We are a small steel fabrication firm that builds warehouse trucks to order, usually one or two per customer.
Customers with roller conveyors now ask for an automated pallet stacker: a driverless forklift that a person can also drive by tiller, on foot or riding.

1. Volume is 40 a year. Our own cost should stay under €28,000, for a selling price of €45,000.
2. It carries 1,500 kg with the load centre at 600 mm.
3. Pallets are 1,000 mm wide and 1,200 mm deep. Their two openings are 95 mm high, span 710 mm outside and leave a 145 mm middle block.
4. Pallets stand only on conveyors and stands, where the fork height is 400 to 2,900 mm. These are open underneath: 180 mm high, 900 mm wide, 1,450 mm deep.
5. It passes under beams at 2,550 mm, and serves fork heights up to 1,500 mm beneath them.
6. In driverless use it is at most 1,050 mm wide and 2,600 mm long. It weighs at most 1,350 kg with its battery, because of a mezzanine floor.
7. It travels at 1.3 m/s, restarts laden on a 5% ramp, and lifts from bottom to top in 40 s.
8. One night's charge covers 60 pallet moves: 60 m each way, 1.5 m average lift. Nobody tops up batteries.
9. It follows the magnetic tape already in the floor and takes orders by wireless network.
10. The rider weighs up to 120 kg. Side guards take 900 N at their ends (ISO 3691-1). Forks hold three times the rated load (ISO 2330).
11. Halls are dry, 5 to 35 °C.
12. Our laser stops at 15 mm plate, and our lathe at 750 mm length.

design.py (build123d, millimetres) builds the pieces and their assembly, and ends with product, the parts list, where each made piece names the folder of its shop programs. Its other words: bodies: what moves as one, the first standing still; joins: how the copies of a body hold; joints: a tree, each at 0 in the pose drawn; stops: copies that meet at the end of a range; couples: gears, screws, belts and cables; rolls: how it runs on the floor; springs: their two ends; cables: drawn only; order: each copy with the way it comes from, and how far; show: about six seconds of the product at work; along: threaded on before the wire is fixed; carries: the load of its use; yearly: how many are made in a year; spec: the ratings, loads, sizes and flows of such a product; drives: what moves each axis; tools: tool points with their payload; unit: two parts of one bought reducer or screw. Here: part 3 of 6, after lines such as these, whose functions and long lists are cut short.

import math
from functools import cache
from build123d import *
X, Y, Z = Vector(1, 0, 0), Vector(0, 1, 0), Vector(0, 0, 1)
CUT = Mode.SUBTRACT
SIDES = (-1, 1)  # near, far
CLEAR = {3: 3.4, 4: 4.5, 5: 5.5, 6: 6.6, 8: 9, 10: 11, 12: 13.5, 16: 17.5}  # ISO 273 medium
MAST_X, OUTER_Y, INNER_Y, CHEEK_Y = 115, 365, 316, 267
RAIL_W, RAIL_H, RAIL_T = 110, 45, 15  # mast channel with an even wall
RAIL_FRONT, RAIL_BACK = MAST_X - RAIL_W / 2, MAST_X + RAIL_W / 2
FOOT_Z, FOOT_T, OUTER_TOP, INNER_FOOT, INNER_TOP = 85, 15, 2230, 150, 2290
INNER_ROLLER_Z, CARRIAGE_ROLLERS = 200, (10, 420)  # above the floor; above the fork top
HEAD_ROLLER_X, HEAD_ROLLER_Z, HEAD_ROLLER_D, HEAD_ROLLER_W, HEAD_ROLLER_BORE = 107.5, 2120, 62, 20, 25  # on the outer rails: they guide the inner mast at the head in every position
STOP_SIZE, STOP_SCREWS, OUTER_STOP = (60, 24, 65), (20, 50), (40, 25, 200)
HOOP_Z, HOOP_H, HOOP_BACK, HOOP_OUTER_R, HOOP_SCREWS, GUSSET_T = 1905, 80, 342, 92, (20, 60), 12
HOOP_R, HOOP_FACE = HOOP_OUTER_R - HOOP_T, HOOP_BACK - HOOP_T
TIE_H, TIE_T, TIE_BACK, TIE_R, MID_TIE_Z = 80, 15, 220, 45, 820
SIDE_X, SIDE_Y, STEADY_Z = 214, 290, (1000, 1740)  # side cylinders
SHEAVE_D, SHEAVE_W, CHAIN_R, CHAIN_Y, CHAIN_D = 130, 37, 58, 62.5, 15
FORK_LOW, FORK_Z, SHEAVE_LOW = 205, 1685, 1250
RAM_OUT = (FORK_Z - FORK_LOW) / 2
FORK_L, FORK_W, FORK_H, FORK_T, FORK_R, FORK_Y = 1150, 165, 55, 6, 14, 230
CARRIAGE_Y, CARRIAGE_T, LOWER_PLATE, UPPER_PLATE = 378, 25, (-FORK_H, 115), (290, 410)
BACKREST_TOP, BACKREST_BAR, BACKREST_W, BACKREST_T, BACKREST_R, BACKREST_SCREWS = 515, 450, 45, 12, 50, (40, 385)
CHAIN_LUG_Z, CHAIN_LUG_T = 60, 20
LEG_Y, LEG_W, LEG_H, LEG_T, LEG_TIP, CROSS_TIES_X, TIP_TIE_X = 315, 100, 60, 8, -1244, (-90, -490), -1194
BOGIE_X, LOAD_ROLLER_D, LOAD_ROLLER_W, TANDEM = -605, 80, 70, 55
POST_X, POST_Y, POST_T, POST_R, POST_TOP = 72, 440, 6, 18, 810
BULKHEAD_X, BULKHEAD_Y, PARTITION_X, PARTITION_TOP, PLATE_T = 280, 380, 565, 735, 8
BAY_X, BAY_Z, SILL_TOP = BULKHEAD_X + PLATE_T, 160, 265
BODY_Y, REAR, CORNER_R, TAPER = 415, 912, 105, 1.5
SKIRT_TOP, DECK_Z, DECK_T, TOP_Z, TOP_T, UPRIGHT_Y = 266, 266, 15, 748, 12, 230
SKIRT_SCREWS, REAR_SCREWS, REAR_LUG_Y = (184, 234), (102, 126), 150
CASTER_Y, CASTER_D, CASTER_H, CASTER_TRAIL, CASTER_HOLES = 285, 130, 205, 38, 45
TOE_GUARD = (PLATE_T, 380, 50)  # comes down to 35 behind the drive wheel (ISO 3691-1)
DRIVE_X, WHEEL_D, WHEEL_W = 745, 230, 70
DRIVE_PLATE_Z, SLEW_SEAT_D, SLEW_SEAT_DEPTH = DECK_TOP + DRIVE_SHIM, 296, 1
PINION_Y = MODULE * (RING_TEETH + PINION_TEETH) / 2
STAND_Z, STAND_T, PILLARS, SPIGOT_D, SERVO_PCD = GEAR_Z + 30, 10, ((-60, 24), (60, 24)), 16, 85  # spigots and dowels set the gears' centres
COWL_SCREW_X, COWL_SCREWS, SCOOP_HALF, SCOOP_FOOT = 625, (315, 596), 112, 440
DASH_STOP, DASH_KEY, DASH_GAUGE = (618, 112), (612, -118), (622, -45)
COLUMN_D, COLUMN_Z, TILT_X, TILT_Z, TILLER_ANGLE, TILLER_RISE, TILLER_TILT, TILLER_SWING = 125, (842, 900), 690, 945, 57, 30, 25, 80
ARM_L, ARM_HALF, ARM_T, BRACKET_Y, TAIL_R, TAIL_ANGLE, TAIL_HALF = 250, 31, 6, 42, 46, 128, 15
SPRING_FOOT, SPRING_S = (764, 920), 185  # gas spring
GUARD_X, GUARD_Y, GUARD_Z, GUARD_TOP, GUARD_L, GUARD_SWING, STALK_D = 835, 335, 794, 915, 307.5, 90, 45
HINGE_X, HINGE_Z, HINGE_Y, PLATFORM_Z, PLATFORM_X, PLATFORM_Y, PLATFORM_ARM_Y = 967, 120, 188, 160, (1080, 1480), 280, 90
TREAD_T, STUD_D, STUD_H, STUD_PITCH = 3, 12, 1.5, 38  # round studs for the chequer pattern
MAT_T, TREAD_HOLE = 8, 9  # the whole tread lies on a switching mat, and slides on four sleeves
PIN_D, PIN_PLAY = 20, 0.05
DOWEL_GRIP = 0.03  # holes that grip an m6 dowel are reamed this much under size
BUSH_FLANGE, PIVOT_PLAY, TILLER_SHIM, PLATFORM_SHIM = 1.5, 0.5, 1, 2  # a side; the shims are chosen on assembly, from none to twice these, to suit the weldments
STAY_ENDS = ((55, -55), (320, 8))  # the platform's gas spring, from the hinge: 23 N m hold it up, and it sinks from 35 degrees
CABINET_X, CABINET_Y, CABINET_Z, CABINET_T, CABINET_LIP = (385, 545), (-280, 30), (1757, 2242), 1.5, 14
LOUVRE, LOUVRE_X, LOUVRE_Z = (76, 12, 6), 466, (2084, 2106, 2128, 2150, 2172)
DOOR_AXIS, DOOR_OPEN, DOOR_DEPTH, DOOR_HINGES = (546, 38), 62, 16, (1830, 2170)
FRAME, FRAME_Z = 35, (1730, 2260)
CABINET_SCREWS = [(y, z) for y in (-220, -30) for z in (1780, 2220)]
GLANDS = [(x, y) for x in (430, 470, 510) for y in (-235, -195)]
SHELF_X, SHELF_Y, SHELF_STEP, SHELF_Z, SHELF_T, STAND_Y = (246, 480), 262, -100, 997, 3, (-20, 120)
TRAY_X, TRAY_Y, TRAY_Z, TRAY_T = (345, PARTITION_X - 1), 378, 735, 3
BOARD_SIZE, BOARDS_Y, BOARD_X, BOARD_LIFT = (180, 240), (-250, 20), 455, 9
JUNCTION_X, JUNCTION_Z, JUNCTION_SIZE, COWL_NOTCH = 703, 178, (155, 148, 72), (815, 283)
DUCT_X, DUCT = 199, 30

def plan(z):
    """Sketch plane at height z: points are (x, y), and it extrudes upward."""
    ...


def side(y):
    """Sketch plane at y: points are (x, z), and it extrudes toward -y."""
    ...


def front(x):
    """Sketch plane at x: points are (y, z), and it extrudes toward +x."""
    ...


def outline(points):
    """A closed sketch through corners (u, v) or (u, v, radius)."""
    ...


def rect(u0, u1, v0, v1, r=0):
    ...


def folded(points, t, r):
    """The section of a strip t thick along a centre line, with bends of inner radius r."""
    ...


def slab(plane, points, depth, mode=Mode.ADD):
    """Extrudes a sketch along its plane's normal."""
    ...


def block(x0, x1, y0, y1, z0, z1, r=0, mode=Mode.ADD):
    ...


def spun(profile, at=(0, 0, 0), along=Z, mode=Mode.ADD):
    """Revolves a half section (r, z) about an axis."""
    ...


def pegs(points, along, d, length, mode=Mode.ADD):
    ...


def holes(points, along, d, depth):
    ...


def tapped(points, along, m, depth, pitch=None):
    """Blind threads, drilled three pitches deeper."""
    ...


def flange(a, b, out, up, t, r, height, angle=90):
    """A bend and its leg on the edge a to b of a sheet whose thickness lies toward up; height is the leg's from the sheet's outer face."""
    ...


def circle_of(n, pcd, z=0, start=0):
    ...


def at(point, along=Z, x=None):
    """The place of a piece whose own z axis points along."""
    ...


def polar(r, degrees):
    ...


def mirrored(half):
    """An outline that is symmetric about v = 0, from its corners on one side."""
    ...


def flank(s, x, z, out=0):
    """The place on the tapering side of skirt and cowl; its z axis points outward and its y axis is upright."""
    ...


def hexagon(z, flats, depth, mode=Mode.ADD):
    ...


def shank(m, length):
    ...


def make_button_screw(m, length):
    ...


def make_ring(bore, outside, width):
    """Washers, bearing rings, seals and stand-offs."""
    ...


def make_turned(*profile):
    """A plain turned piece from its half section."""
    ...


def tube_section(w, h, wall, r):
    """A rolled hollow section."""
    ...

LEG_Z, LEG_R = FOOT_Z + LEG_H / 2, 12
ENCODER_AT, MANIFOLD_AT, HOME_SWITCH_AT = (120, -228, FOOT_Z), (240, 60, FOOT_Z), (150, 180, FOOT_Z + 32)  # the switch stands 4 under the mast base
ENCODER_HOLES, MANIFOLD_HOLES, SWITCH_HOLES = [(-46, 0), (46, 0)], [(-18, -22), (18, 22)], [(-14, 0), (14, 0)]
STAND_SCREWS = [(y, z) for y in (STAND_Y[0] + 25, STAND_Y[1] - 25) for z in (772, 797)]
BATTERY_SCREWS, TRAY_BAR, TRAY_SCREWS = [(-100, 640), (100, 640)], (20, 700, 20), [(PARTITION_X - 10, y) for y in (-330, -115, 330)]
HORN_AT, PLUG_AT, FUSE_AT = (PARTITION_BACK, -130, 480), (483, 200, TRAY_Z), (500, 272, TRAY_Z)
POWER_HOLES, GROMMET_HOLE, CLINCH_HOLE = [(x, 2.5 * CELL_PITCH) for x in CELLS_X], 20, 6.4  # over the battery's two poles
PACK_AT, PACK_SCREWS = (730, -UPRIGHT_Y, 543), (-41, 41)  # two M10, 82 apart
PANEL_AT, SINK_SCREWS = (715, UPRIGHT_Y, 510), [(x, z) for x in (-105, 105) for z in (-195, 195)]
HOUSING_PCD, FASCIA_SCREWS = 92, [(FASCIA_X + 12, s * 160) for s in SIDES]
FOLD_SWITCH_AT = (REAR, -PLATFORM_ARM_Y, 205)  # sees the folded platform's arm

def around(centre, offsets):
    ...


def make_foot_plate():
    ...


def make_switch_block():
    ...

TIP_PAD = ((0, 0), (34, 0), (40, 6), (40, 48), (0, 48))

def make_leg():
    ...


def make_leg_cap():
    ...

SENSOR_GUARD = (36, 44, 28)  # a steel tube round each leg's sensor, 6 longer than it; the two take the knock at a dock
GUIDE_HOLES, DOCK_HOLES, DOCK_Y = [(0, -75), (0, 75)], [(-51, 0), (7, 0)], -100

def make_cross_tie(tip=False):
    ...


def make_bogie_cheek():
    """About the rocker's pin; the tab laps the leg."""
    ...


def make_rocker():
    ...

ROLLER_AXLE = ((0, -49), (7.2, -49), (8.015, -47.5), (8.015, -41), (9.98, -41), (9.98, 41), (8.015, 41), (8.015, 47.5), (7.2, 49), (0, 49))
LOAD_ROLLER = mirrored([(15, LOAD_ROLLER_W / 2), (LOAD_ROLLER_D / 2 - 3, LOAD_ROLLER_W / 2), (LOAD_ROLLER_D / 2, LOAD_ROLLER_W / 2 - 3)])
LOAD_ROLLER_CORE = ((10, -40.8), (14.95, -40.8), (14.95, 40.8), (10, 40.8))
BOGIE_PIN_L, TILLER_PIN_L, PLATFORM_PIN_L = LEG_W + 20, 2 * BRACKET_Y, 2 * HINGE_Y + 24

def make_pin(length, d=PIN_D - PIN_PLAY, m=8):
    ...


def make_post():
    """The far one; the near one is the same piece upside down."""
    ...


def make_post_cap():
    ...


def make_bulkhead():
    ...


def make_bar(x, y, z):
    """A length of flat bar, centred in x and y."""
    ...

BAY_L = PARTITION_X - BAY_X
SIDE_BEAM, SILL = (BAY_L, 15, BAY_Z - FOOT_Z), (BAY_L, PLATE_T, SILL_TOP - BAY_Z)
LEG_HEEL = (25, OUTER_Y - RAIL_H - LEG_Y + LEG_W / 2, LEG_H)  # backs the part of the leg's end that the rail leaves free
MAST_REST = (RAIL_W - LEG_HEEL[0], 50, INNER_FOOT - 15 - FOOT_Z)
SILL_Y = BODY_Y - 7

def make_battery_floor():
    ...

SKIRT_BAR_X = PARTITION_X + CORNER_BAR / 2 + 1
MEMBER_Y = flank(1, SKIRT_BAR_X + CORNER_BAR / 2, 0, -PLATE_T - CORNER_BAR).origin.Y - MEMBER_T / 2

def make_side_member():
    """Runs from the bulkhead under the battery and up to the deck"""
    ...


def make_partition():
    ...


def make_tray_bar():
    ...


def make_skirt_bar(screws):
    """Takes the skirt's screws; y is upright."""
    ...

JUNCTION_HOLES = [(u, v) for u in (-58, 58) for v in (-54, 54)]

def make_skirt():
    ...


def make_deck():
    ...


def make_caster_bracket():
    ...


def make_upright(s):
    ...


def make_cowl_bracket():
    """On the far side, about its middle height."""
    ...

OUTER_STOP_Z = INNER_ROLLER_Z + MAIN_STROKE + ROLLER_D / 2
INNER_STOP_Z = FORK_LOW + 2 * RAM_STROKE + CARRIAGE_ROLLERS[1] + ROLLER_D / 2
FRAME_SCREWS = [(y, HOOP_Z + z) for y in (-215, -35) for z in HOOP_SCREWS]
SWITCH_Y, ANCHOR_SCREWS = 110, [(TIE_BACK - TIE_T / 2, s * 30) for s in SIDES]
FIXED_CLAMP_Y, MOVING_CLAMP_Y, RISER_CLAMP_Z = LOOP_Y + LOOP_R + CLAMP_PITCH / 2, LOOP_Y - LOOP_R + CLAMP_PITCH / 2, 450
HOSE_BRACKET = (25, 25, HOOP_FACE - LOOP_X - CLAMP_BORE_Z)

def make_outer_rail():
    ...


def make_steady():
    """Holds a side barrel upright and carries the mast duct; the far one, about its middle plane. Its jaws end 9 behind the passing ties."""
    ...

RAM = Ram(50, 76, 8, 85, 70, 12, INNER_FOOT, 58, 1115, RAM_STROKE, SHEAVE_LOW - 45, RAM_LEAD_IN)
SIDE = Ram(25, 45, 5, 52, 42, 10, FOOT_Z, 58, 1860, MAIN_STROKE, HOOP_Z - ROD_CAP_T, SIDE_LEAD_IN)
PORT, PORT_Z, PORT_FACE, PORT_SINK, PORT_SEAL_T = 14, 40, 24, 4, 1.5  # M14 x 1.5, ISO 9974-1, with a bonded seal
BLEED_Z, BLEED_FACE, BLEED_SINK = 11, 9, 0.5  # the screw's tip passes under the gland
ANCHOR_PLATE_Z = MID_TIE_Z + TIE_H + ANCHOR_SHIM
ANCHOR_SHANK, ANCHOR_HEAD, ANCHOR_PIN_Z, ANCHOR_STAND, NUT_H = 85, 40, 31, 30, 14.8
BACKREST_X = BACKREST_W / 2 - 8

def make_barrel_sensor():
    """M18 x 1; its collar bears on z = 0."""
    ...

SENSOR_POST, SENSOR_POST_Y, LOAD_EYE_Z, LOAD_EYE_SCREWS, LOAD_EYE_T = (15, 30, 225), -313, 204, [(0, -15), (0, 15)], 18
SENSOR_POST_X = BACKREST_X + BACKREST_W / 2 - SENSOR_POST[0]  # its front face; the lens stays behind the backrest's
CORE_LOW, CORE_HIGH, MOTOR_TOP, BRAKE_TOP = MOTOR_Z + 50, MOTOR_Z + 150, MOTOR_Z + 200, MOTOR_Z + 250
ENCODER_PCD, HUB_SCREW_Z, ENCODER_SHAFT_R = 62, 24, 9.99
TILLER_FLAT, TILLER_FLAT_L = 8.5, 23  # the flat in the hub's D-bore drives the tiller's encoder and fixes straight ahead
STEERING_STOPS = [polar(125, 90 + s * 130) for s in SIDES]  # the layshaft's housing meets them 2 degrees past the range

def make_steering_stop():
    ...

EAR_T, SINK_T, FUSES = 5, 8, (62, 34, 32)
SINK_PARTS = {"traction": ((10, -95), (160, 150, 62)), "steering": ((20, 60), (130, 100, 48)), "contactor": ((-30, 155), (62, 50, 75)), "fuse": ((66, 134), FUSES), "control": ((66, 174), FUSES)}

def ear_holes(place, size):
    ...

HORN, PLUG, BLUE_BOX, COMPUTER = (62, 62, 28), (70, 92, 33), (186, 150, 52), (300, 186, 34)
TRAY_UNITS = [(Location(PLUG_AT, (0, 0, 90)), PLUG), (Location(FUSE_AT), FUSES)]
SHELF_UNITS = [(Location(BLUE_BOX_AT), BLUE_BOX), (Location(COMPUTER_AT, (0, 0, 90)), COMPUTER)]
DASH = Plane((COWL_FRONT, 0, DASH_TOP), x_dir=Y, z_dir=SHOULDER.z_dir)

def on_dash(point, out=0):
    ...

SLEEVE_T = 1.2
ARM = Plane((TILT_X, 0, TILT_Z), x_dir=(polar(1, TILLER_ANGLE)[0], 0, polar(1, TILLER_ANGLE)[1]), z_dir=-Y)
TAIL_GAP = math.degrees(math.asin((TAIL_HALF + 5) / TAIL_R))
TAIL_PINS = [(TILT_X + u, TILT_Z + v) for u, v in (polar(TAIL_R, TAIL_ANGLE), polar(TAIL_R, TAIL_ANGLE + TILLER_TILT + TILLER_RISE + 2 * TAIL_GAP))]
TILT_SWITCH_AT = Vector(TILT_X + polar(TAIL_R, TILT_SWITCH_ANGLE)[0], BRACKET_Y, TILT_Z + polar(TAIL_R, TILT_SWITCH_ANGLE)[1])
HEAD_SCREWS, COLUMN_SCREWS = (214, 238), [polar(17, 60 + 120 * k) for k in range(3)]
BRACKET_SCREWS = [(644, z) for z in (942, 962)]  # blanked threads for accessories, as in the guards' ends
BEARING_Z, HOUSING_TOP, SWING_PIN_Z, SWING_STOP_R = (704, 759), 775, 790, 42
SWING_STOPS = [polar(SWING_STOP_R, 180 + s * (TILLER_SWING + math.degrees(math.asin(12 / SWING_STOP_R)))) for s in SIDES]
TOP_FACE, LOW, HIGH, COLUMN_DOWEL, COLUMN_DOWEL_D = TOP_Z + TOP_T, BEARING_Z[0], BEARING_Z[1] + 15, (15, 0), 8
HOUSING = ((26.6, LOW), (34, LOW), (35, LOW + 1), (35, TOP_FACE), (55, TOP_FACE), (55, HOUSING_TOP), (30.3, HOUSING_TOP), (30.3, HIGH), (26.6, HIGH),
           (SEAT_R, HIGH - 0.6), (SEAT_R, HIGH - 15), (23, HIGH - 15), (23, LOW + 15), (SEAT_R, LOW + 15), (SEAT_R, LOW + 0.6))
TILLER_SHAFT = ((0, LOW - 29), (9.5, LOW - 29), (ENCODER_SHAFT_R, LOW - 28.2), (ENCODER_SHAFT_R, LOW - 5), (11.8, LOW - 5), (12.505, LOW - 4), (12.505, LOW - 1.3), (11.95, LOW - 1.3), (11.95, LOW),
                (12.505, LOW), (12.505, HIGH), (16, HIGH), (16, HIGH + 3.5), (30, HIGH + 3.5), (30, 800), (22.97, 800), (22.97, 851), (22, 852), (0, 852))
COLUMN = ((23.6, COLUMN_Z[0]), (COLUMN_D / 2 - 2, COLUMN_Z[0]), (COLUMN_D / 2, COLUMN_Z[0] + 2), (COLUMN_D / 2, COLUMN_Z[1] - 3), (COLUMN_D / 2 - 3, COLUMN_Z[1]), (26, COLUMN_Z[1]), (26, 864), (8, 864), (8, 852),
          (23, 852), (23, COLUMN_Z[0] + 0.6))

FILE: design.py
def make_tiller_housing():
    with BuildPart() as p:
        spun(HOUSING)
        holes(circle_of(4, HOUSING_PCD, TOP_FACE, 45), Z, CLEAR[8], HOUSING_TOP - TOP_FACE)
        holes(around((0, 0, TOP_FACE), SWING_STOPS), Z, 12, HOUSING_TOP - TOP_FACE)
        tapped(circle_of(2, ENCODER_PCD, BEARING_Z[0]), Z, 4, 9)
    return p.part


def make_tiller_shaft():
    with BuildPart() as p:
        spun(TILLER_SHAFT)
        holes([(0, 0, TILLER_SHAFT[0][1])], Z, 11, 180)
        slab(plan(TILLER_SHAFT[0][1]), rect(TILLER_FLAT, 12, -8, 8), TILLER_FLAT_L, CUT)
        holes([(-30, 0, SWING_PIN_Z)], X, 12, 19.5)
        holes([(*COLUMN_DOWEL, 852)], -Z, COLUMN_DOWEL_D - DOWEL_GRIP, 13.5)
        tapped(around((0, 0, 852), COLUMN_SCREWS), -Z, 6, 16)
    return p.part


def make_column():
    with BuildPart() as p:
        spun(COLUMN)
        holes(around((0, 0, 852), COLUMN_SCREWS), Z, CLEAR[6], 12)
        holes([(*COLUMN_DOWEL, 852)], Z, COLUMN_DOWEL_D + 0.2, 12)
    return p.part


def make_tiller_bracket(switch=False):
    with BuildPart() as p:
        slab(side(4), [(630, 874, 8), (684, 888), (688, COLUMN_Z[1]), (815, COLUMN_Z[1]), (815, 926, 6), (772, 946, 40), (752, 992, 30), (694, 1016, 40), (640, 1000, 25), (622, 955, 40)], 8)
        holes([(TILT_X, 4, TILT_Z)], -Y, PIN_D, 8)
        holes([(x, 4, z) for x, z in TAIL_PINS], -Y, 10 - DOWEL_GRIP, 8)
        holes([(SPRING_FOOT[0], 4, SPRING_FOOT[1])], -Y, 8 - DOWEL_GRIP, 8)
        if switch:
            holes([(TILT_SWITCH_AT.X, 4, TILT_SWITCH_AT.Z)], -Y, 12, 8)  # M12 x 1
        else:
            holes([(x, 4, z) for x, z in BRACKET_SCREWS], -Y, 5, 8)
    return p.part


def make_tilt_switch():
    """M12 x 1; its lock nut bears on z = 0, and its face stands 2 from the tail."""
    with BuildPart() as p:
        spun([(0, 28), (3, 28), (3, 22), (6, 20), (6, -9), (0, -9)])
        hexagon(0, 17, 4)
    return p.part


ARM_BACK = ((76, -45), (ARM_L, -22))


def make_arm_cheek():
    """x runs up the arm from its pivot, y to its front."""
    tail = Plane.XY.offset(-ARM_T / 2).rotated((0, 0, TAIL_ANGLE + TILLER_TILT + TAIL_GAP - TILLER_ANGLE))
    with BuildPart() as p:
        slab(plan(-ARM_T / 2), [(0, 22), (0, -26), (*ARM_BACK[0], 60), ARM_BACK[1], (ARM_L, 22)], ARM_T)
        pegs([(0, 0, -ARM_T / 2)], Z, 60, ARM_T)
        slab(tail, mirrored([(0, TAIL_HALF), (54, TAIL_HALF, 4)]), ARM_T)
        holes([(0, 0, -ARM_T / 2)], Z, 36, ARM_T)
        holes([(SPRING_S, 0, -ARM_T / 2)], Z, 8 - DOWEL_GRIP, ARM_T)
    return p.part


ARM_INSIDE = 2 * (ARM_HALF - ARM_T)
BACK_STRIP = (ARM_INSIDE, 60, 4)


def make_arm_front():
    with BuildPart() as p:
        block(45, ARM_L, 18, 22, -ARM_INSIDE / 2, ARM_INSIDE / 2)
        holes([(s, 22, 0) for s in HEAD_SCREWS], -Y, CLEAR[6], 4)
    return p.part


def oval(x, half, low, high):
    """A section across the tiller's head."""
    return front(x) * outline(rect(low, high, -half, half, min(half, (high - low) / 2) * 0.62))


def make_tiller_head():
    rows = [(ARM_L, 36, -28, 28), (285, 52, -34, 50), (335, 66, -36, 64), (400, 62, -38, 48), (455, 58, -42, 44), (482, 50, -34, 38)]
    with BuildPart() as p:
        loft([oval(*row) for row in rows])
        for s in SIDES:
            with BuildLine() as loop:
                FilletPolyline((452, 0, s * 30), (452, 4, s * 182), (352, 8, s * 172), (292, 8, s * 70), (290, 8, s * 20), radius=42)
            with BuildSketch(Plane(loop.line @ 0, z_dir=loop.line % 0)) as grip:
                Circle(16)
            sweep(grip.sketch, loop.line)
            slab(side(27), [(278, s * 30), (304, s * 112, 30), (346, s * 150, 12), (362, s * 30)], 38)
        block(202, ARM_L, -15, 18, 0.2 - ARM_INSIDE / 2, ARM_INSIDE / 2 - 0.2)
        holes([(s, 18, 0) for s in HEAD_SCREWS], -Y, 6, 14)
    return p.part


def make_belly_switch():
    with BuildPart() as p:
        loft([oval(482, 42, -28, 32), oval(494, 40, -26, 30), oval(502, 30, -16, 20)])
    return p.part


SPEED_KNOB = ((0, 0), (15, 0), (15, 10, 4), (0, 10))


def make_lift_button():
    with BuildPart() as p:
        block(-16, 16, -11, 11, 0, 7, 5)
        fillet(p.edges().group_by(Axis.Z)[-1], 2)
    return p.part


SPRING_ENDS = Vector(SPRING_FOOT[0], 0, SPRING_FOOT[1]), ARM.from_local_coords((SPRING_S, 0, 0))
SPRING_EYE_W, SPACER_PLAY = 8, 0.5  # spacers keep the eyes in the middle of their pins
SPACER_START = SPRING_EYE_W / 2 + SPACER_PLAY
FOOT_SPACER, HEAD_SPACER = [((4.1, SPACER_START), (6, SPACER_START), (6, wall - SPACER_PLAY), (4.1, wall - SPACER_PLAY)) for wall in (BRACKET_Y - 8, ARM_INSIDE / 2)]


def make_gas_spring(ends, rod, tube, pin, width, barrel, neck):
    """From the rod's eye along z to the tube's."""
    length, r, eye = (ends[1] - ends[0]).length, rod / 2, 0.75 * pin
    with BuildPart() as p:
        spun([(0, eye), (r, eye), (r, length - neck - barrel), (tube / 2, length - neck - barrel), (tube / 2, length - neck), (r, length - neck + 5), (r, length - eye), (0, length - eye)])
        pegs([(0, -width / 2, z) for z in (0, length)], Y, tube, width)
        holes([(0, -width / 2, z) for z in (0, length)], Y, pin + 0.1, width)
    return p.part


def strut(ends):
    return at(ends[0], ends[1] - ends[0], Y.cross(ends[1] - ends[0]))


# Guard arms

GUARD_FLANGE_T, GUARD_WASHER_T, GUARD_STOP_R, GUARD_DOWEL_PCD, FINGER_T = 12, 4, 31, 32, 10  # for 900 N at the arm's end (ISO 3691-1)
MAGNET_R = 49
GUARD_SWITCHES = [(GUARD_X, s * (GUARD_Y - MAGNET_R), TOP_FACE) for s in SIDES]  # under the cowl, where the magnet stands with the arm out
GUARD_CAP_Z = GUARD_TOP + 0.8 * GUARD_WASHER_T
GUARD_POST = ((6.75, TOP_FACE), (23, TOP_FACE), (24, TOP_FACE + 1), (24, GUARD_Z - GUARD_FLANGE_T), (40, GUARD_Z - GUARD_FLANGE_T), (40, GUARD_Z - 2), (38, GUARD_Z),
              (14.85, GUARD_Z), (14.85, GUARD_CAP_Z - 0.9), (14, GUARD_CAP_Z), (6.75, GUARD_CAP_Z))
GUARD_CAP = ((6.75, 0), (21, 0), (21, 3), (19, 5), (6.75, 5))
GUARD_STOPS = [polar(GUARD_STOP_R, s * (GUARD_SWING / 2 + math.degrees(math.asin(13 / GUARD_STOP_R)))) for s in SIDES]
GUARD_PLATE_X, GUARD_MID, GUARD_SIZE = GUARD_X + 20, 858, (GUARD_L + 15, 106)
GUARD_PLATE_Y = GUARD_Y + 15 - GUARD_SIZE[0] / 2
CUSHION_T, CUSHION_L = 15, 280  # faces the rider when the guard is out
GUARD_END_SCREW = (5, -GUARD_SIZE[0] / 2, 42)
STALK_AT = (GUARD_PLATE_X + 8, GUARD_L - GUARD_Y + STALK_D / 2, 805)
STALK = ((12.5, 0), (STALK_D / 2, 0), (STALK_D / 2, 110), (12.5, 110))


def make_guard_post():
    with BuildPart() as p:
        spun(GUARD_POST)
        holes(around((0, 0, GUARD_Z), GUARD_STOPS), -Z, 12 - DOWEL_GRIP, GUARD_FLANGE_T)
        holes(circle_of(2, GUARD_DOWEL_PCD, TOP_FACE, 90), Z, 10.2, 12)
    return p.part


def make_guard_finger():
    """A round seat on each side takes a stop pin."""
    with BuildPart() as p:
        pegs([(0, 0, 0)], Z, 46, FINGER_T)
        block(-MAGNET_R - 7, 0, -10, 10, 0, FINGER_T, 5)
        holes([(-math.sqrt(GUARD_STOP_R ** 2 - 13 ** 2), s * 13.3, 0) for s in SIDES], Z, 12.6, FINGER_T)
        holes([(0, 0, 0)], Z, 30.2, FINGER_T)
    return p.part


def make_reed_switch():
    with BuildPart() as p:
        block(-20, 20, -10, 10, 0, 6, 2)
        holes(around((0, 0, 0), SWITCH_HOLES), Z, CLEAR[5], 6)
    return p.part


def make_guard_panel(t, r, length=GUARD_SIZE[0]):
    with BuildPart() as p:
        slab(front(0), rect(-length / 2, length / 2, -GUARD_SIZE[1] / 2, GUARD_SIZE[1] / 2, r), t)
    return p.part


def make_guard_arm():
    with BuildPart() as p:
        add(make_guard_panel(10, 3))
        tapped([GUARD_END_SCREW], Y, 5, 10)
    return p.part


def make_stalk():
    with BuildPart() as p:
        spun(STALK)
        holes([(-STALK_D / 2, 0, 95)], X, 6, 12)
    return p.part


STOP_FACE = Plane((26, 0, 56), x_dir=Y, z_dir=(0.34, 0, 0.94))


def make_stop_case():
    with BuildPart() as p:
        spun([(0, -28), (12.45, -28), (12.45, 0), (19, 0), (19, 20), (0, 20)])
        slab(STOP_FACE.offset(-42), rect(-26, 26, -26, 26, 9), 42)
    return p.part


# Platform, about its hinge

TUBE_D, TUBE_HALF = 44, HINGE_Y - PIVOT_PLAY - PLATFORM_SHIM - BUSH_FLANGE
STAY_Y, SHOULDER_L = -HINGE_Y - 12, 12
STAY = [Vector(HINGE_X + x, STAY_Y - SHOULDER_L / 2, HINGE_Z + z) for x, z in STAY_ENDS]
ARM_TOP, DECK_UNDER = 30, PLATFORM_Z - HINGE_Z - TREAD_T - MAT_T - 5
PLATFORM_S = (PLATFORM_X[0] - HINGE_X, PLATFORM_X[1] - HINGE_X)
RIM_LINE = mirrored([(PLATFORM_S[0] + 15, PLATFORM_Y - 4), (PLATFORM_S[1] - 4, PLATFORM_Y - 4)])
PLATFORM_R, RIM_H, TREAD_INSET = 130, 12, 4
STOP_BAR, TONGUE = (HINGE_X - ARM_TOP - REAR, 2 * HINGE_Y, 25), (80, 2 * PLATFORM_ARM_Y - 12, 4)
STUDS = [(PLATFORM_S[0] + 22 + STUD_PITCH / 2 * i, STUD_PITCH * (j + i % 2 / 2)) for i in range(20) for j in range(-7, 8)]
TREAD_SCREWS = [(PLATFORM_S[0] + 22 + STUD_PITCH * i, s * STUD_PITCH * 5) for i in (1, 7) for s in SIDES]


def platform_outline(inset):
    return mirrored([(PLATFORM_S[0] + inset, PLATFORM_Y - inset, 20 - inset), (PLATFORM_S[1] - inset, PLATFORM_Y - inset, PLATFORM_R - inset)])


def studs():
    corner = Vector(PLATFORM_S[1] - PLATFORM_R, PLATFORM_Y - PLATFORM_R)
    inside = lambda x, y: math.hypot(max(x - corner.X, 0), max(abs(y) - corner.Y, 0)) < PLATFORM_R - 18
    return [q for q in STUDS if inside(*q) and q not in TREAD_SCREWS]


def make_hinge_cheek():
    (x, z), top = STAY_ENDS[0], ARM_TOP + STOP_BAR[2]
    with BuildPart() as p:
        slab(side(6), [(REAR - HINGE_X, -32), (9, -32, 15), (x, z - 23, 15), (x + 23, z, 15), (30, -7, 15), (30, top, 10), (REAR - HINGE_X, top)], 12)
        holes([(0, 6, 0)], -Y, PIN_D, 12)
        holes([(x, 6, z)], -Y, 8, 12)
    return p.part


def make_stay_lug():
    x, z = STAY_ENDS[1]
    with BuildPart() as p:
        slab(side(6), [(x - 22, DECK_UNDER), (x - 11, z - 13, 10), (x + 11, z - 13, 10), (x + 22, DECK_UNDER)], 12)
        holes([(x, 6, z)], -Y, 8, 12)
    return p.part


def make_shoulder_screw():
    """ISO 7379; its shoulder bears on z = 0."""
    with BuildPart() as p:
        spun([(0, SHOULDER_L + 7), (7.2, SHOULDER_L + 7), (8, SHOULDER_L + 6.2), (8, SHOULDER_L), (4.99, SHOULDER_L), (4.99, 0), *shank(8, 13)])
        hexagon(SHOULDER_L + 3, 5, 4, CUT)
    return p.part


def make_platform_arm():
    with BuildPart() as p:
        slab(side(6), [(-44, ARM_TOP), (-44, 8, 6), (-22, -32, 20), (110, -26), (480, DECK_UNDER - RIM_H, 5), (480, DECK_UNDER), (PLATFORM_S[0], DECK_UNDER), (PLATFORM_S[0] - 12, ARM_TOP)], 12)
        holes([(0, 6, 0)], -Y, TUBE_D + 0.3, 12)
    return p.part


def make_platform_plate():
    with BuildPart() as p:
        slab(plan(0), platform_outline(0), 5)
        holes(around((0, 0, 0), TREAD_SCREWS), Z, 5, 5)
    return p.part


def make_platform_rim():
    with BuildPart() as p:
        slab(plan(0), folded(RIM_LINE, 5, PLATFORM_R - 6.5), RIM_H)
    return p.part


def make_tread():
    with BuildPart() as p:
        slab(plan(0), platform_outline(TREAD_INSET), TREAD_T)
        pegs(around((0, 0, TREAD_T), studs()), Z, STUD_D, STUD_H)
        holes(around((0, 0, 0), studs()), Z, STUD_D, STUD_H)
        holes(around((0, 0, 0), TREAD_SCREWS), Z, TREAD_HOLE, TREAD_T)
    return p.part


def make_rider_mat():
    with BuildPart() as p:
        slab(plan(-MAT_T), platform_outline(TREAD_INSET), MAT_T)
        holes(around((0, 0, 0), TREAD_SCREWS), -Z, TREAD_HOLE, MAT_T)
    return p.part


TREAD_SLEEVE = ((2.75, -MAT_T), (4, -MAT_T), (4, TREAD_T), (6.5, TREAD_T), (6.5, TREAD_T + SLEEVE_T), (2.75, TREAD_T + SLEEVE_T))


# Cabinet

FRAME_X, FRAME_BAR_L = CABINET_X[0] - FRAME / 2, CABINET_Y[1] - CABINET_Y[0] - 2 * FRAME
CABINET_MID = sum(CABINET_Y) / 2
DOOR = Location((*DOOR_AXIS, 0), (0, 0, DOOR_OPEN))
DOOR_Y, DOOR_Z, DOOR_SWING = (CABINET_Y[0] - DOOR_AXIS[1], CABINET_Y[1] - DOOR_AXIS[1]), (CABINET_Z[0] + 2, CABINET_Z[1]), 130
DIN_L, DIN_SCREWS, STANDOFF = 262, (-120, 120), 8
DOOR_RAILS, DOOR_RAIL_Y, INSIDE_RAILS = (2105, 1865), -163, (2130, 1900)
DOOR_SWITCH, DOOR_LOCK = (-225, 1980), (-282, 2010)
DOOR_NOTCH, DOOR_NOTCH_D = (5, -292), 8  # the Ethernet lead leaves by a grommet in the door's lower flange, open or shut
DOOR_GROMMET = ((2.5, -1), (5.5, -1), (5.5, 0), (4.05, 0), (4.05, CABINET_T), (5.5, CABINET_T), (5.5, CABINET_T + 1), (2.5, CABINET_T + 1))
GEAR_PLATE_X = CABINET_X[0] + CABINET_T
DOOR_LUG = (12, 8, 8)  # stands over the shut door's lower flange, so that it can't be lifted off its pins


def make_frame_post():
    with BuildPart() as p:
        extrude(plan(FRAME_Z[0]) * tube_section(FRAME, FRAME, 3, 5), FRAME_Z[1] - FRAME_Z[0], dir=Z)
    return p.part


def make_frame_bar():
    with BuildPart() as p:
        block(FRAME / 2 - 12, FRAME / 2, -FRAME_BAR_L / 2, FRAME_BAR_L / 2, -FRAME / 2, FRAME / 2)
        holes([(FRAME / 2, y - CABINET_MID, 0) for y, _ in CABINET_SCREWS[::2]], -X, 6, 12)
    return p.part


def make_frame_plate():
    with BuildPart() as p:
        slab(front(HOOP_BACK), rect(*CABINET_Y, HOOP_Z - 10, HOOP_Z + HOOP_H + 20, 5), PLATE_T)
        holes([(HOOP_BACK, y, z) for y, z in FRAME_SCREWS], X, CLEAR[10], PLATE_T)
    return p.part


def make_cabinet_tray():
    t, top = 3, CABINET_Z[0]
    x0, x1, y0, y1 = CABINET_X[0], CABINET_X[1] + 6, CABINET_Y[0] + 6, CABINET_Y[1] - 6
    step_x, step_y = CABINET_X[1] - 1, DOOR_AXIS[1] + DOOR_NOTCH[1] + 14  # the Ethernet lead hangs past this corner
    with BuildPart() as p:
        slab(plan(top - t), [(x0, y0), (step_x, y0), (step_x, step_y, 3), (x1, step_y), (x1, y1), (x0, y1)], t)
        for y, end, out in ((y0, step_x, -Y), (y1, x1, Y)):
            flange((x0, y, top), (end - 2, y, top), out, -Z, t, t, top - FRAME_Z[0])
        flange((x1, step_y, top), (x1, y1 - 2, top), X, -Z, t, t, top - FRAME_Z[0])
        block(410, 530, -256, -174, top - t, top, 10, CUT)
    return p.part

def louvre():
    """One hood; it opens toward -y."""
    l, w, h = LOUVRE
    with BuildPart() as p:
        slab(side(w / 2), [(-l / 2, 0), (l / 2, 0), (l / 2 - h, h), (h - l / 2, h)], w)
        split(bisect_by=Plane((0, w / 2, 0), z_dir=(0, h, w)), keep=Keep.BOTTOM)
    return p.part


LOUVRE_PLACES = [Plane((LOUVRE_X, y, z), x_dir=X * -s, z_dir=Y * s) for s, y in zip(SIDES, CABINET_Y) for z in LOUVRE_Z]


def make_cabinet(louvres=True):
    t = CABINET_T
    x0, x1, y0, y1 = CABINET_X[0] + t / 2, CABINET_X[1] - t / 2, CABINET_Y[0] + t / 2, CABINET_Y[1] - t / 2
    hood = louvre()
    with BuildPart() as p:
        slab(plan(CABINET_Z[0]), folded([(x1, y0 + CABINET_LIP), (x1, y0), (x0, y0), (x0, y1), (x1, y1), (x1, y1 - CABINET_LIP)], t, t), CABINET_Z[1] - CABINET_Z[0])
        holes([(CABINET_X[0], y, z) for y, z in CABINET_SCREWS], X, CLEAR[6], t)
        if louvres:
            add([place * hood for place in LOUVRE_PLACES])
            add([place.offset(-t) * hood for place in LOUVRE_PLACES], mode=CUT)
    return p.part


def make_cabinet_end(glands):
    t = CABINET_T
    with BuildPart() as p:
        block(CABINET_X[0] + t, CABINET_X[1] - t, CABINET_Y[0] + t, CABINET_Y[1] - t, 0, t, 2)
        if glands:
            holes(around((0, 0, 0), GLANDS), Z, 16.5, t)
    return p.part


def make_gear_plate():
    with BuildPart() as p:
        slab(front(GEAR_PLATE_X), rect(CABINET_MID - 135, CABINET_MID + 135, CABINET_Z[0] + 8, CABINET_Z[1] - 8, 5), 2)
        holes([(GEAR_PLATE_X, y, z) for y, z in CABINET_SCREWS], X, CLEAR[6], 2)
        holes([(GEAR_PLATE_X, CABINET_MID + u, z) for z in INSIDE_RAILS for u in DIN_SCREWS], X, 7.1, 2)
    return p.part


def make_door():
    """Shut, about its hinge."""
    t, x = CABINET_T, DOOR_DEPTH
    y0, y1, z0, z1 = DOOR_Y[0] + 2 * t, DOOR_Y[1] - 2 * t, DOOR_Z[0] + 2 * t, DOOR_Z[1] - 2 * t
    with BuildPart() as p:
        block(x - t, x, y0, y1, z0, z1)
        for y, out in ((y0, -Y), (y1, Y)):
            flange((x, y, z0 + 1), (x, y, z1 - 1), out, -X, t, t, x - CABINET_X[1] + DOOR_AXIS[0] - 2)
        for z, out in ((z0, -Z), (z1, Z)):
            flange((x, y0 + 1, z), (x, y1 - 1, z), out, -X, t, t, x - CABINET_X[1] + DOOR_AXIS[0] - 2)
        holes([(x, DOOR_RAIL_Y + u, z) for z in DOOR_RAILS for u in DIN_SCREWS], -X, 7.1, t)
        holes([(x, y, z) for y, z in (DOOR_SWITCH, DOOR_LOCK)], -X, 22.5, t)
        holes([(*DOOR_NOTCH, DOOR_Z[0])], Z, DOOR_NOTCH_D, t)
        block(0, DOOR_NOTCH[0], DOOR_NOTCH[1] - 3.4, DOOR_NOTCH[1] + 3.4, DOOR_Z[0], DOOR_Z[0] + t, mode=CUT)
    return p.part


def make_hinge_pin_half():
    with BuildPart() as p:
        block(-26, -5.5, -8, -6, -25, 0)
        block(-8, 0, -8, 0, -25, 0)
        pegs([(0, 0, -25)], Z, 10, 25)
        pegs([(0, 0, 0)], Z, 5, 20)
    return p.part


def make_hinge_socket_half():
    lug = 180 + math.degrees(math.asin(8 / math.hypot(12, 1.5)) - math.atan(1.5 / 12)) - DOOR_SWING
    with BuildPart() as p:
        slab(plan(0), [(1, -8), (13, -8), (13, -6), (5, -6), (3.5, 0), (0, 0)], 25)
        pegs([(0, 0, 0)], Z, 10, 25)
        slab(Plane.XY.rotated((0, 0, lug)), rect(0, 12, -1.5, 1.5), 25)
        holes([(0, 0, 0)], Z, 5.1, 21)
    return p.part


def make_din_rail():
    """EN 60715 top hat, 35 x 7.5."""
    with BuildPart() as p:
        half = [(13.5, 0), (13.5, 6.5), (17.5, 6.5), (17.5, 7.5), (12.5, 7.5), (12.5, 1)]
        slab(front(-DIN_L / 2), half + [(-y, z) for y, z in half[::-1]], DIN_L)
        holes([(u, 0, 0) for u in DIN_SCREWS], Z, CLEAR[4], 1)
        for k in range(-4, 5):
            block(25 * k - 7, 25 * k + 7, -2.6, 2.6, 0, 1, 2.5, CUT)
    return p.part


def make_din_module(l, w, h):
    """Clips on the rail; terminals stand on its two ledges."""
    with BuildPart() as p:
        half = [(w / 2, 4), (w / 2, 0.62 * h), (0.3 * w, 0.62 * h), (0.3 * w, h)]
        slab(front(-l / 2), half + [(-y, z) for y, z in half[::-1]], l)
        block(-l / 2, l / 2, -17.5, 17.5, 6.5, 7.5, mode=CUT)
        block(-l / 2, l / 2, -16.5, 16.5, 4, 6.5, mode=CUT)
        count = int(l // 12)
        holes([(12 * (k - count / 2 + 0.5), s * 0.4 * w, 0.62 * h) for k in range(count) for s in SIDES], -Z, 4, 3)
    return p.part


def make_terminal_plug():
    with BuildPart() as p:
        block(-60, 60, -8, 8, 0, 14)
        holes([(10 * k - 55, 0, 14) for k in range(12)], -Z, 5, 4)
    return p.part


def make_gland_nipple():
    with BuildPart() as p:
        spun([(0, -8), (8, -8), (8, 5.5), (10.6, 5.5), (10.6, 19), (7.6, 25), (0, 25)])
        hexagon(0, 19, 3.5)
        holes([(0, 0, -8)], Z, 10, 33)
    return p.part


# Shelf, junction box, ducts

def make_shelf():
    """Its stepped front keeps 25 from all that the inner mast carries past it (ISO 13854)."""
    t, edge = SHELF_T, 2 * SHELF_T
    x0, x1, y = SHELF_X[0] + edge, SHELF_X[1] - edge, SHELF_Y - edge
    with BuildPart() as p:
        slab(plan(SHELF_Z - t), [(x0, -y), (x1, -y), (x1, y), (BAY_X, y), (BAY_X, SHELF_STEP, 10), (x0, SHELF_STEP)], t)
        for s, start in zip(SIDES, (x0 + 2, BAY_X)):
            flange((start, s * y, SHELF_Z), (x1 - 2, s * y, SHELF_Z), Y * s, -Z, t, t, 42)
        for x, out, end in ((x0, -X, SHELF_STEP), (x1, X, y - 2)):
            flange((x, 2 - y, SHELF_Z), (x, end, SHELF_Z), out, -Z, t, t, 42)
        holes([q for place, size in SHELF_UNITS for q in ear_holes(place, size)], -Z, CLINCH_HOLE, t)
    return p.part


def make_shelf_stand():
    t = 6
    top = SHELF_Z - SHELF_T - t / 2
    with BuildPart() as p:
        slab(side(STAND_Y[1]), folded([(BAY_X + t / 2, 755), (BAY_X + t / 2, top), (440, top)], t, 8), STAND_Y[1] - STAND_Y[0])
        holes([(BAY_X, y, z) for y, z in STAND_SCREWS], X, CLEAR[8], t)
    return p.part


LID_T, JUNCTION_PORTS, JUNCTION_PORT_Z = 14, (-40, 0, 40), 32
LID_SCREWS = [(u * (JUNCTION_SIZE[0] / 2 - 8), v * (JUNCTION_SIZE[1] / 2 - 8)) for u in SIDES for v in SIDES]


def make_junction_box():
    l, w, h = JUNCTION_SIZE[0] / 2, JUNCTION_SIZE[1] / 2, JUNCTION_SIZE[2] - LID_T
    with BuildPart() as p:
        block(-l, l, -w, w, 0, h, 7)
        block(3 - l, l - 3, 3 - w, w - 3, 3, h, 4, CUT)
        pegs(around((0, 0, 3), LID_SCREWS), Z, 11, h - 3)
        block(-45, 45, -12, 12, 3, 22)
        pegs([(-l, v, 30) for v in (-28, 28)], -X, 32, 1.5)
        holes(around((0, 0, h), LID_SCREWS), -Z, 4, 14)
        holes(around((0, 0, 0), JUNCTION_HOLES), Z, CLEAR[5], 3)
        holes([(l, v, JUNCTION_PORT_Z) for v in JUNCTION_PORTS], -X, 25.5, 3)
    return p.part


def make_box_gland():
    with BuildPart() as p:
        spun([(0, -10), (12.5, -10), (12.5, 7), (15, 7), (15, 23), (11.5, 28), (0, 28)])
        hexagon(0, 29, 5)
        holes([(0, 0, -10)], Z, 18, 38)
    return p.part


def make_junction_lid():
    l, w = JUNCTION_SIZE[0] / 2, JUNCTION_SIZE[1] / 2
    with BuildPart() as p:
        block(-l, l, -w, w, 0, LID_T, 7)
        fillet(p.edges().group_by(Axis.Z)[-1], 2)
        block(16 - l, l - 16, 3 - w, w - 3, 0, LID_T - 3, mode=CUT)
        holes(around((0, 0, 0), LID_SCREWS), Z, CLEAR[4], LID_T)
        holes(around((0, 0, 8), LID_SCREWS), Z, 8.5, LID_T)
    return p.part


def make_duct(length, size=DUCT, openings=()):
    """Slotted duct with its lid on, along z; its base faces -y. Openings are (way, z)."""
    half = size / 2
    with BuildPart() as p:
        block(-half, half, -half, half, 0, length, 1)
        block(1.5 - half, half - 1.5, 1.5 - half, half - 1.5, 0, length, mode=CUT)
        with Locations(*[(0, -1, 20 + 12.5 * k) for k in range(int((length - 30) // 12.5))]):
            Box(size, 0.55 * size, 4.5, mode=CUT)
        for way, z in openings:
            slab(Plane((0, 0, z), x_dir=Z, z_dir=way), rect(-half - 8, half + 8, 2 - half, half - 2), size, CUT)
    return p.part


def make_duct_clip():
    with BuildPart() as p:
        extrude(tube_section(DUCT + 4, DUCT + 4, 2, 3), 20, dir=Z)
    return p.part


DUCT_Y, DUCT_OUT, CAP_TOP, DUCT_LOW, DUCT_TOP = -349, -POST_Y - DUCT / 2, POST_TOP + POST_T, 62, 1872
SKIRT_DUCT, SKIRT_DUCT_X, SKIRT_DUCT_Z, STEP_X = 25, (292, 800), 84.5, 335


# Places that repeat

def on(*point):
    return Location(point)


def pattern(place, points, along=Z):
    return [place * at(q, along) for q in points]


HERE, DRIVE, CARRIAGE, HINGE = Location(), on(DRIVE_X, 0, 0), on(0, 0, FORK_Z), on(HINGE_X, 0, HINGE_Z)
SHEAVE_Z = SHEAVE_LOW + RAM_OUT
BOGIES = [on(BOGIE_X, s * LEG_Y, LOAD_ROLLER_D / 2) for s in SIDES]
LOAD_ROLLERS = [b * at((u * TANDEM, 0, 0), Y) for b in BOGIES for u in SIDES]
CASTERS = [on(DRIVE_X, s * CASTER_Y, 0) for s in SIDES]
FORKS = [CARRIAGE * on(0, s * FORK_Y, 0) for s in SIDES]
STUBS = [at((MAST_X, s * y, z0 + z), Y * s) for y, z0, heights in ((INNER_Y, 0, [INNER_ROLLER_Z]), (CHEEK_Y, FORK_Z, CARRIAGE_ROLLERS)) for s in SIDES for z in heights]
HEAD_STUBS = [at((HEAD_ROLLER_X, s * (OUTER_Y - RAIL_T), HEAD_ROLLER_Z), Y * -s, -X) for s in SIDES]
OUTER_STOPS, STOPS = [[Location((MAST_X, s * (y - RAIL_T), z), (0, 0, 90 + 90 * s)) for s in SIDES] for y, z in ((OUTER_Y, OUTER_STOP_Z), (INNER_Y, INNER_STOP_Z))]
SIDE_RAMS = [Location((SIDE_X, s * SIDE_Y, 0), (0, 0, -90 * s)) for s in SIDES]
MAIN_RAM, RAM_ROD = Location((MAST_X, 0, 0), (0, 0, 90)), on(MAST_X, 0, RAM_OUT)
CYLINDERS = list(zip((*SIDE_RAMS, MAIN_RAM), (SIDE, SIDE, RAM)))
PORTS = [r * at((c.tube / 2 - PORT_SINK, 0, c.foot_z + PORT_Z), X) for r, c in CYLINDERS]
BLEEDS = [r * at((c.head / 2 - BLEED_SINK, 0, c.collar_z + BLEED_Z), X) for r, c in CYLINDERS]
SHEAVES = [at((MAST_X, s * CHAIN_Y, SHEAVE_Z), Y * s) for s in SIDES]
ANCHORS = [on(MAST_X + u * CHAIN_R, s * CHAIN_Y, z) for u, z in ((1, ANCHOR_PLATE_Z + CHAIN_LUG_T + ANCHOR_STAND), (-1, FORK_Z + CHAIN_LUG_Z + CHAIN_LUG_T + ANCHOR_STAND)) for s in SIDES]
SERVOS = [Location((DRIVE_X, s * PINION_Y, 0), (0, 0, 90 - 90 * s)) for s in SIDES]  # encoder, gearmotor
ENCODERS = [DRIVE * on(0, 0, BRAKE_TOP), DRIVE * at((0, 0, BEARING_Z[0]), -Z, X)]  # traction motor, tiller
PIN_ENDS = [b * at((0, s * BOGIE_PIN_L / 2, 0), Y * s) for b in BOGIES for s in SIDES] + [at((TILT_X, s * BRACKET_Y, TILT_Z), Y * s) for s in SIDES] + [HINGE * at((0, s * PLATFORM_PIN_L / 2, 0), Y * s) for s in SIDES]
PIN_ENDS += [q for z, way in ((DRIVE_PLATE_Z, -Z), (STAND_Z + STAND_T, Z)) for v in SERVOS for q in pattern(v, around((0, 0, z), PILLARS), way)]
SINK = at(Vector(PANEL_AT) + X * 15, Y, -X)
UNITS = {name: SINK * on(u - 20, v, SINK_T) for name, ((u, v), _) in SINK_PARTS.items()}
SHEET_UNITS = TRAY_UNITS + SHELF_UNITS
EARED = [(UNITS[name], size) for name, (_, size) in SINK_PARTS.items()] + [(at(HORN_AT, X, Y), HORN)] + SHEET_UNITS
SWITCHES = [on(*HOME_SWITCH_AT), at((HOOP_FACE, SWITCH_Y, HOOP_Z + HOOP_H / 2), -X, Y), at((TIE_BACK - TIE_T, SWITCH_Y, HOOP_Z + TIE_H / 2), -X, Y)]
BOARDS = [on(BOARD_X, y, TRAY_Z + BOARD_LIFT) for y in BOARDS_Y]
GUARDS = [on(GUARD_X, s * GUARD_Y, 0) for s in SIDES]
GUARD_POSTS = [g * Rot(0, 0, 180 + s * GUARD_SWING / 2) for g, s in zip(GUARDS, SIDES)]
GUARD_ARMS = [Location((GUARD_PLATE_X + 5 + 5 * s, s * GUARD_PLATE_Y, GUARD_MID), (0, 0, 90 + 90 * s)) for s in SIDES]
STOP_CASE = on(*STALK_AT) * on(0, 0, STALK[2][1])
DASH_PARTS = [at(on_dash(q), DASH.z_dir, Y) for q in (DASH_STOP, DASH_KEY, DASH_GAUGE)]
DOOR_PARTS = [DOOR * at((DOOR_DEPTH, y, z), X, Y) for y, z in (DOOR_SWITCH, DOOR_LOCK)]
DIN_RAILS = [at((GEAR_PLATE_X + STANDOFF, CABINET_MID, z), X, Y) for z in INSIDE_RAILS] + [DOOR * at((DOOR_DEPTH - STANDOFF, DOOR_RAIL_Y, z), -X, -Y) for z in DOOR_RAILS]
HOSE_BRACKET_AT = at((HOOP_FACE, FIXED_CLAMP_Y, HOOP_Z + HOOP_H / 2), -X, Y)
HOSE_CLAMPS = [at((BULKHEAD_X, FIXED_CLAMP_Y, RISER_CLAMP_Z), -X, Y), HOSE_BRACKET_AT * on(0, 0, HOSE_BRACKET[2]), at((TIE_BACK, MOVING_CLAMP_Y, MID_TIE_Z + TIE_H / 2), X, Y)]
RAIL_PADS = [at((MAST_X, s * OUTER_Y, HOOP_Z), Y * s, X * -s) for s in SIDES]
STOP_PADS = [q * at((0, STOP_SIZE[1], 0), Y, -X) for q in STOPS]
BACKREST_PADS = [CARRIAGE * at((BACKREST_X - 2, s * (CARRIAGE_Y + BACKREST_T), z), Y * s, X) for s in SIDES for z in BACKREST_SCREWS]
SENSOR_POST_AT = CARRIAGE * on(SENSOR_POST_X, SENSOR_POST_Y, BACKREST_TOP)
LOAD_EYE = SENSOR_POST_AT * at((0, 0, LOAD_EYE_Z), -X, -Y)
JUNCTION = flank(-1, JUNCTION_X, JUNCTION_Z).location
BOX_PORTS = [JUNCTION * at((JUNCTION_SIZE[0] / 2, v, JUNCTION_PORT_Z), X, Z) for v in JUNCTION_PORTS]
TIP_TIE = on(TIP_TIE_X, 0, LEG_Z)
DOCK = TIP_TIE * at((-LEG_W / 2, DOCK_Y, 0), -X, Y)
TREAD = HINGE * on(0, 0, DECK_UNDER + 5 + MAT_T)
ARM_AT, PACK = ARM.location, on(*PACK_AT)
BACK_SLOPE = math.degrees(math.atan2(ARM_BACK[1][1] - ARM_BACK[0][1], ARM_BACK[1][0] - ARM_BACK[0][0]))
BACK_STRIP_AT = ARM_AT * Location((*ARM_BACK[1], 0), (0, 0, BACK_SLOPE)) * at((-BACK_STRIP[1] / 2, 0, 0), Y, Z)
SKIRT_BARS = [flank(s, SKIRT_BAR_X, 0, -PLATE_T).location * Rot(0, 0, 90 + 90 * s) for s in SIDES]


def flipped(s, z):
    """A piece drawn for the far side, turned over for the near one."""
    return Location((0, 0, z), (90 - 90 * s, 0, 0))


def each(places, piece):
    return [place * piece for place in places]


if __name__ == "__main__":
    assembly = Compound(children=[
        HERE * make_foot_plate(),  # Foot plate-1
        *each([on(125, s * 395, FOOT_Z - FOOT_T - TIP_PAD[-1][1]) for s in SIDES], make_turned(*TIP_PAD)),  # Tip pad
        *each([Location((MAST_X, s * OUTER_Y, 0), (0, 0, 90 + 90 * s)) for s in SIDES], make_outer_rail()),  # Outer rail
        *each([on(RAIL_BACK - MAST_REST[0] / 2, s * (INNER_Y - MAST_REST[1] / 2), FOOT_Z) for s in SIDES], make_bar(*MAST_REST)),  # Mast rest
        *each([on(RAIL_FRONT + LEG_HEEL[0] / 2, s * (OUTER_Y - RAIL_H - LEG_HEEL[1] / 2), FOOT_Z) for s in SIDES], make_bar(*LEG_HEEL)),  # Leg heel
        *each([on(0, s * LEG_Y, LEG_Z) for s in SIDES], make_leg()),  # Leg
        *each([on(LEG_TIP, s * LEG_Y, LEG_Z) for s in SIDES], make_leg_cap()),  # Leg cap
        *each([at((LEG_TIP - 6, s * LEG_Y, LEG_Z), -X) for s in SIDES], make_ring(*SENSOR_GUARD)),  # Sensor guard
        *each([on(x, 0, LEG_Z) for x in CROSS_TIES_X], make_cross_tie()),  # Cross tie
        TIP_TIE * make_cross_tie(tip=True),  # Tip tie-1
        *each([b * on(0, s * (LEG_W / 2 + 5), 0) for b in BOGIES for s in SIDES], make_bogie_cheek()),  # Bogie cheek
        *each([flipped(s, (FOOT_Z + POST_TOP) / 2) for s in SIDES], make_post()),  # Post
        *each([flipped(s, POST_TOP + POST_T / 2) for s in SIDES], make_post_cap()),  # Post cap
        *each([flipped(s, z) for s in SIDES for z in STEADY_Z], make_steady()),  # Cylinder steady
        HERE * make_bulkhead(),  # Bulkhead-1
        *each([on(BAY_X + BAY_L / 2, s * (BODY_Y - SIDE_BEAM[1] / 2), FOOT_Z) for s in SIDES], make_bar(*SIDE_BEAM)),  # Side beam
        *each([on(BAY_X + BAY_L / 2, s * SILL_Y, BAY_Z) for s in SIDES], make_bar(*SILL)),  # Sill
        HERE * make_battery_floor(),  # Battery floor-1
        *each([on(0, s * MEMBER_Y, 0) for s in SIDES], make_side_member()),  # Side member
        HERE * make_partition(),  # Partition-1
        on(PARTITION_X - TRAY_BAR[0] / 2, 0, TRAY_Z - TRAY_T - TRAY_BAR[2]) * make_tray_bar(),  # Tray bar-1
        on(*HOME_SWITCH_AT) * make_switch_block(),  # Switch block-1
        *each(SKIRT_BARS, make_skirt_bar(SKIRT_SCREWS)),  # Corner bar
        *each([at((REAR - PLATE_T, s * REAR_LUG_Y, 0), X, Y) for s in SIDES], make_skirt_bar(REAR_SCREWS)),  # Rear lug
        HERE * make_deck(),  # Deck-1
        *each(pattern(DRIVE, around((0, 0, DECK_Z), STEERING_STOPS), -Z), make_steering_stop()),  # Steering stop
        *each(CASTERS, make_caster_bracket()),  # Caster bracket
        HERE * make_upright(-1),  # Near upright-1
        HERE * make_upright(1),  # Far upright-1
        *each([flipped(s, z) for s in SIDES for z in COWL_SCREWS], make_cowl_bracket()),  # Cowl bracket
        HERE * make_skirt(),  # Skirt-1
        on(REAR - PLATE_T / 2, 0, FOOT_Z - TOE_GUARD[2]) * make_bar(*TOE_GUARD),  # Toe guard-1
        at(FOLD_SWITCH_AT, X) * make_barrel_sensor(),  # Fold switch-1
        *each([HINGE * on(0, s * (HINGE_Y + 6), 0) for s in SIDES], make_hinge_cheek()),  # Hinge cheek
        on(REAR + STOP_BAR[0] / 2, 0, HINGE_Z + ARM_TOP) * make_bar(*STOP_BAR),  # Platform stop-1
        *each([flank(s, SKIRT_BAR_X, z).location for s in SIDES for z in SKIRT_SCREWS] + [at((REAR, s * REAR_LUG_Y, z), X) for s in SIDES for z in REAR_SCREWS], make_button_screw(8, 25)),  # Skirt screw

        *each([b * on(0, s * (LEG_W / 2 - 5), 0) for b in BOGIES for s in SIDES], make_rocker()),  # Rocker
        *each(LOAD_ROLLERS, make_turned(*ROLLER_AXLE)),  # Roller axle
        *each(LOAD_ROLLERS, make_turned(*LOAD_ROLLER_CORE)),  # Load roller core
        *each(LOAD_ROLLERS, make_turned(*LOAD_ROLLER)),  # Load roller
        *each([b * at((0, 0, 0), Y) for b in BOGIES], make_pin(BOGIE_PIN_L)),  # Rocker pin
        *each(PIN_ENDS, make_ring(8.4, 28, 3)),  # Pin washer
        *each([q * on(0, 0, 3) for q in PIN_ENDS], make_button_screw(8, 16)),  # Pin screw with thread lock
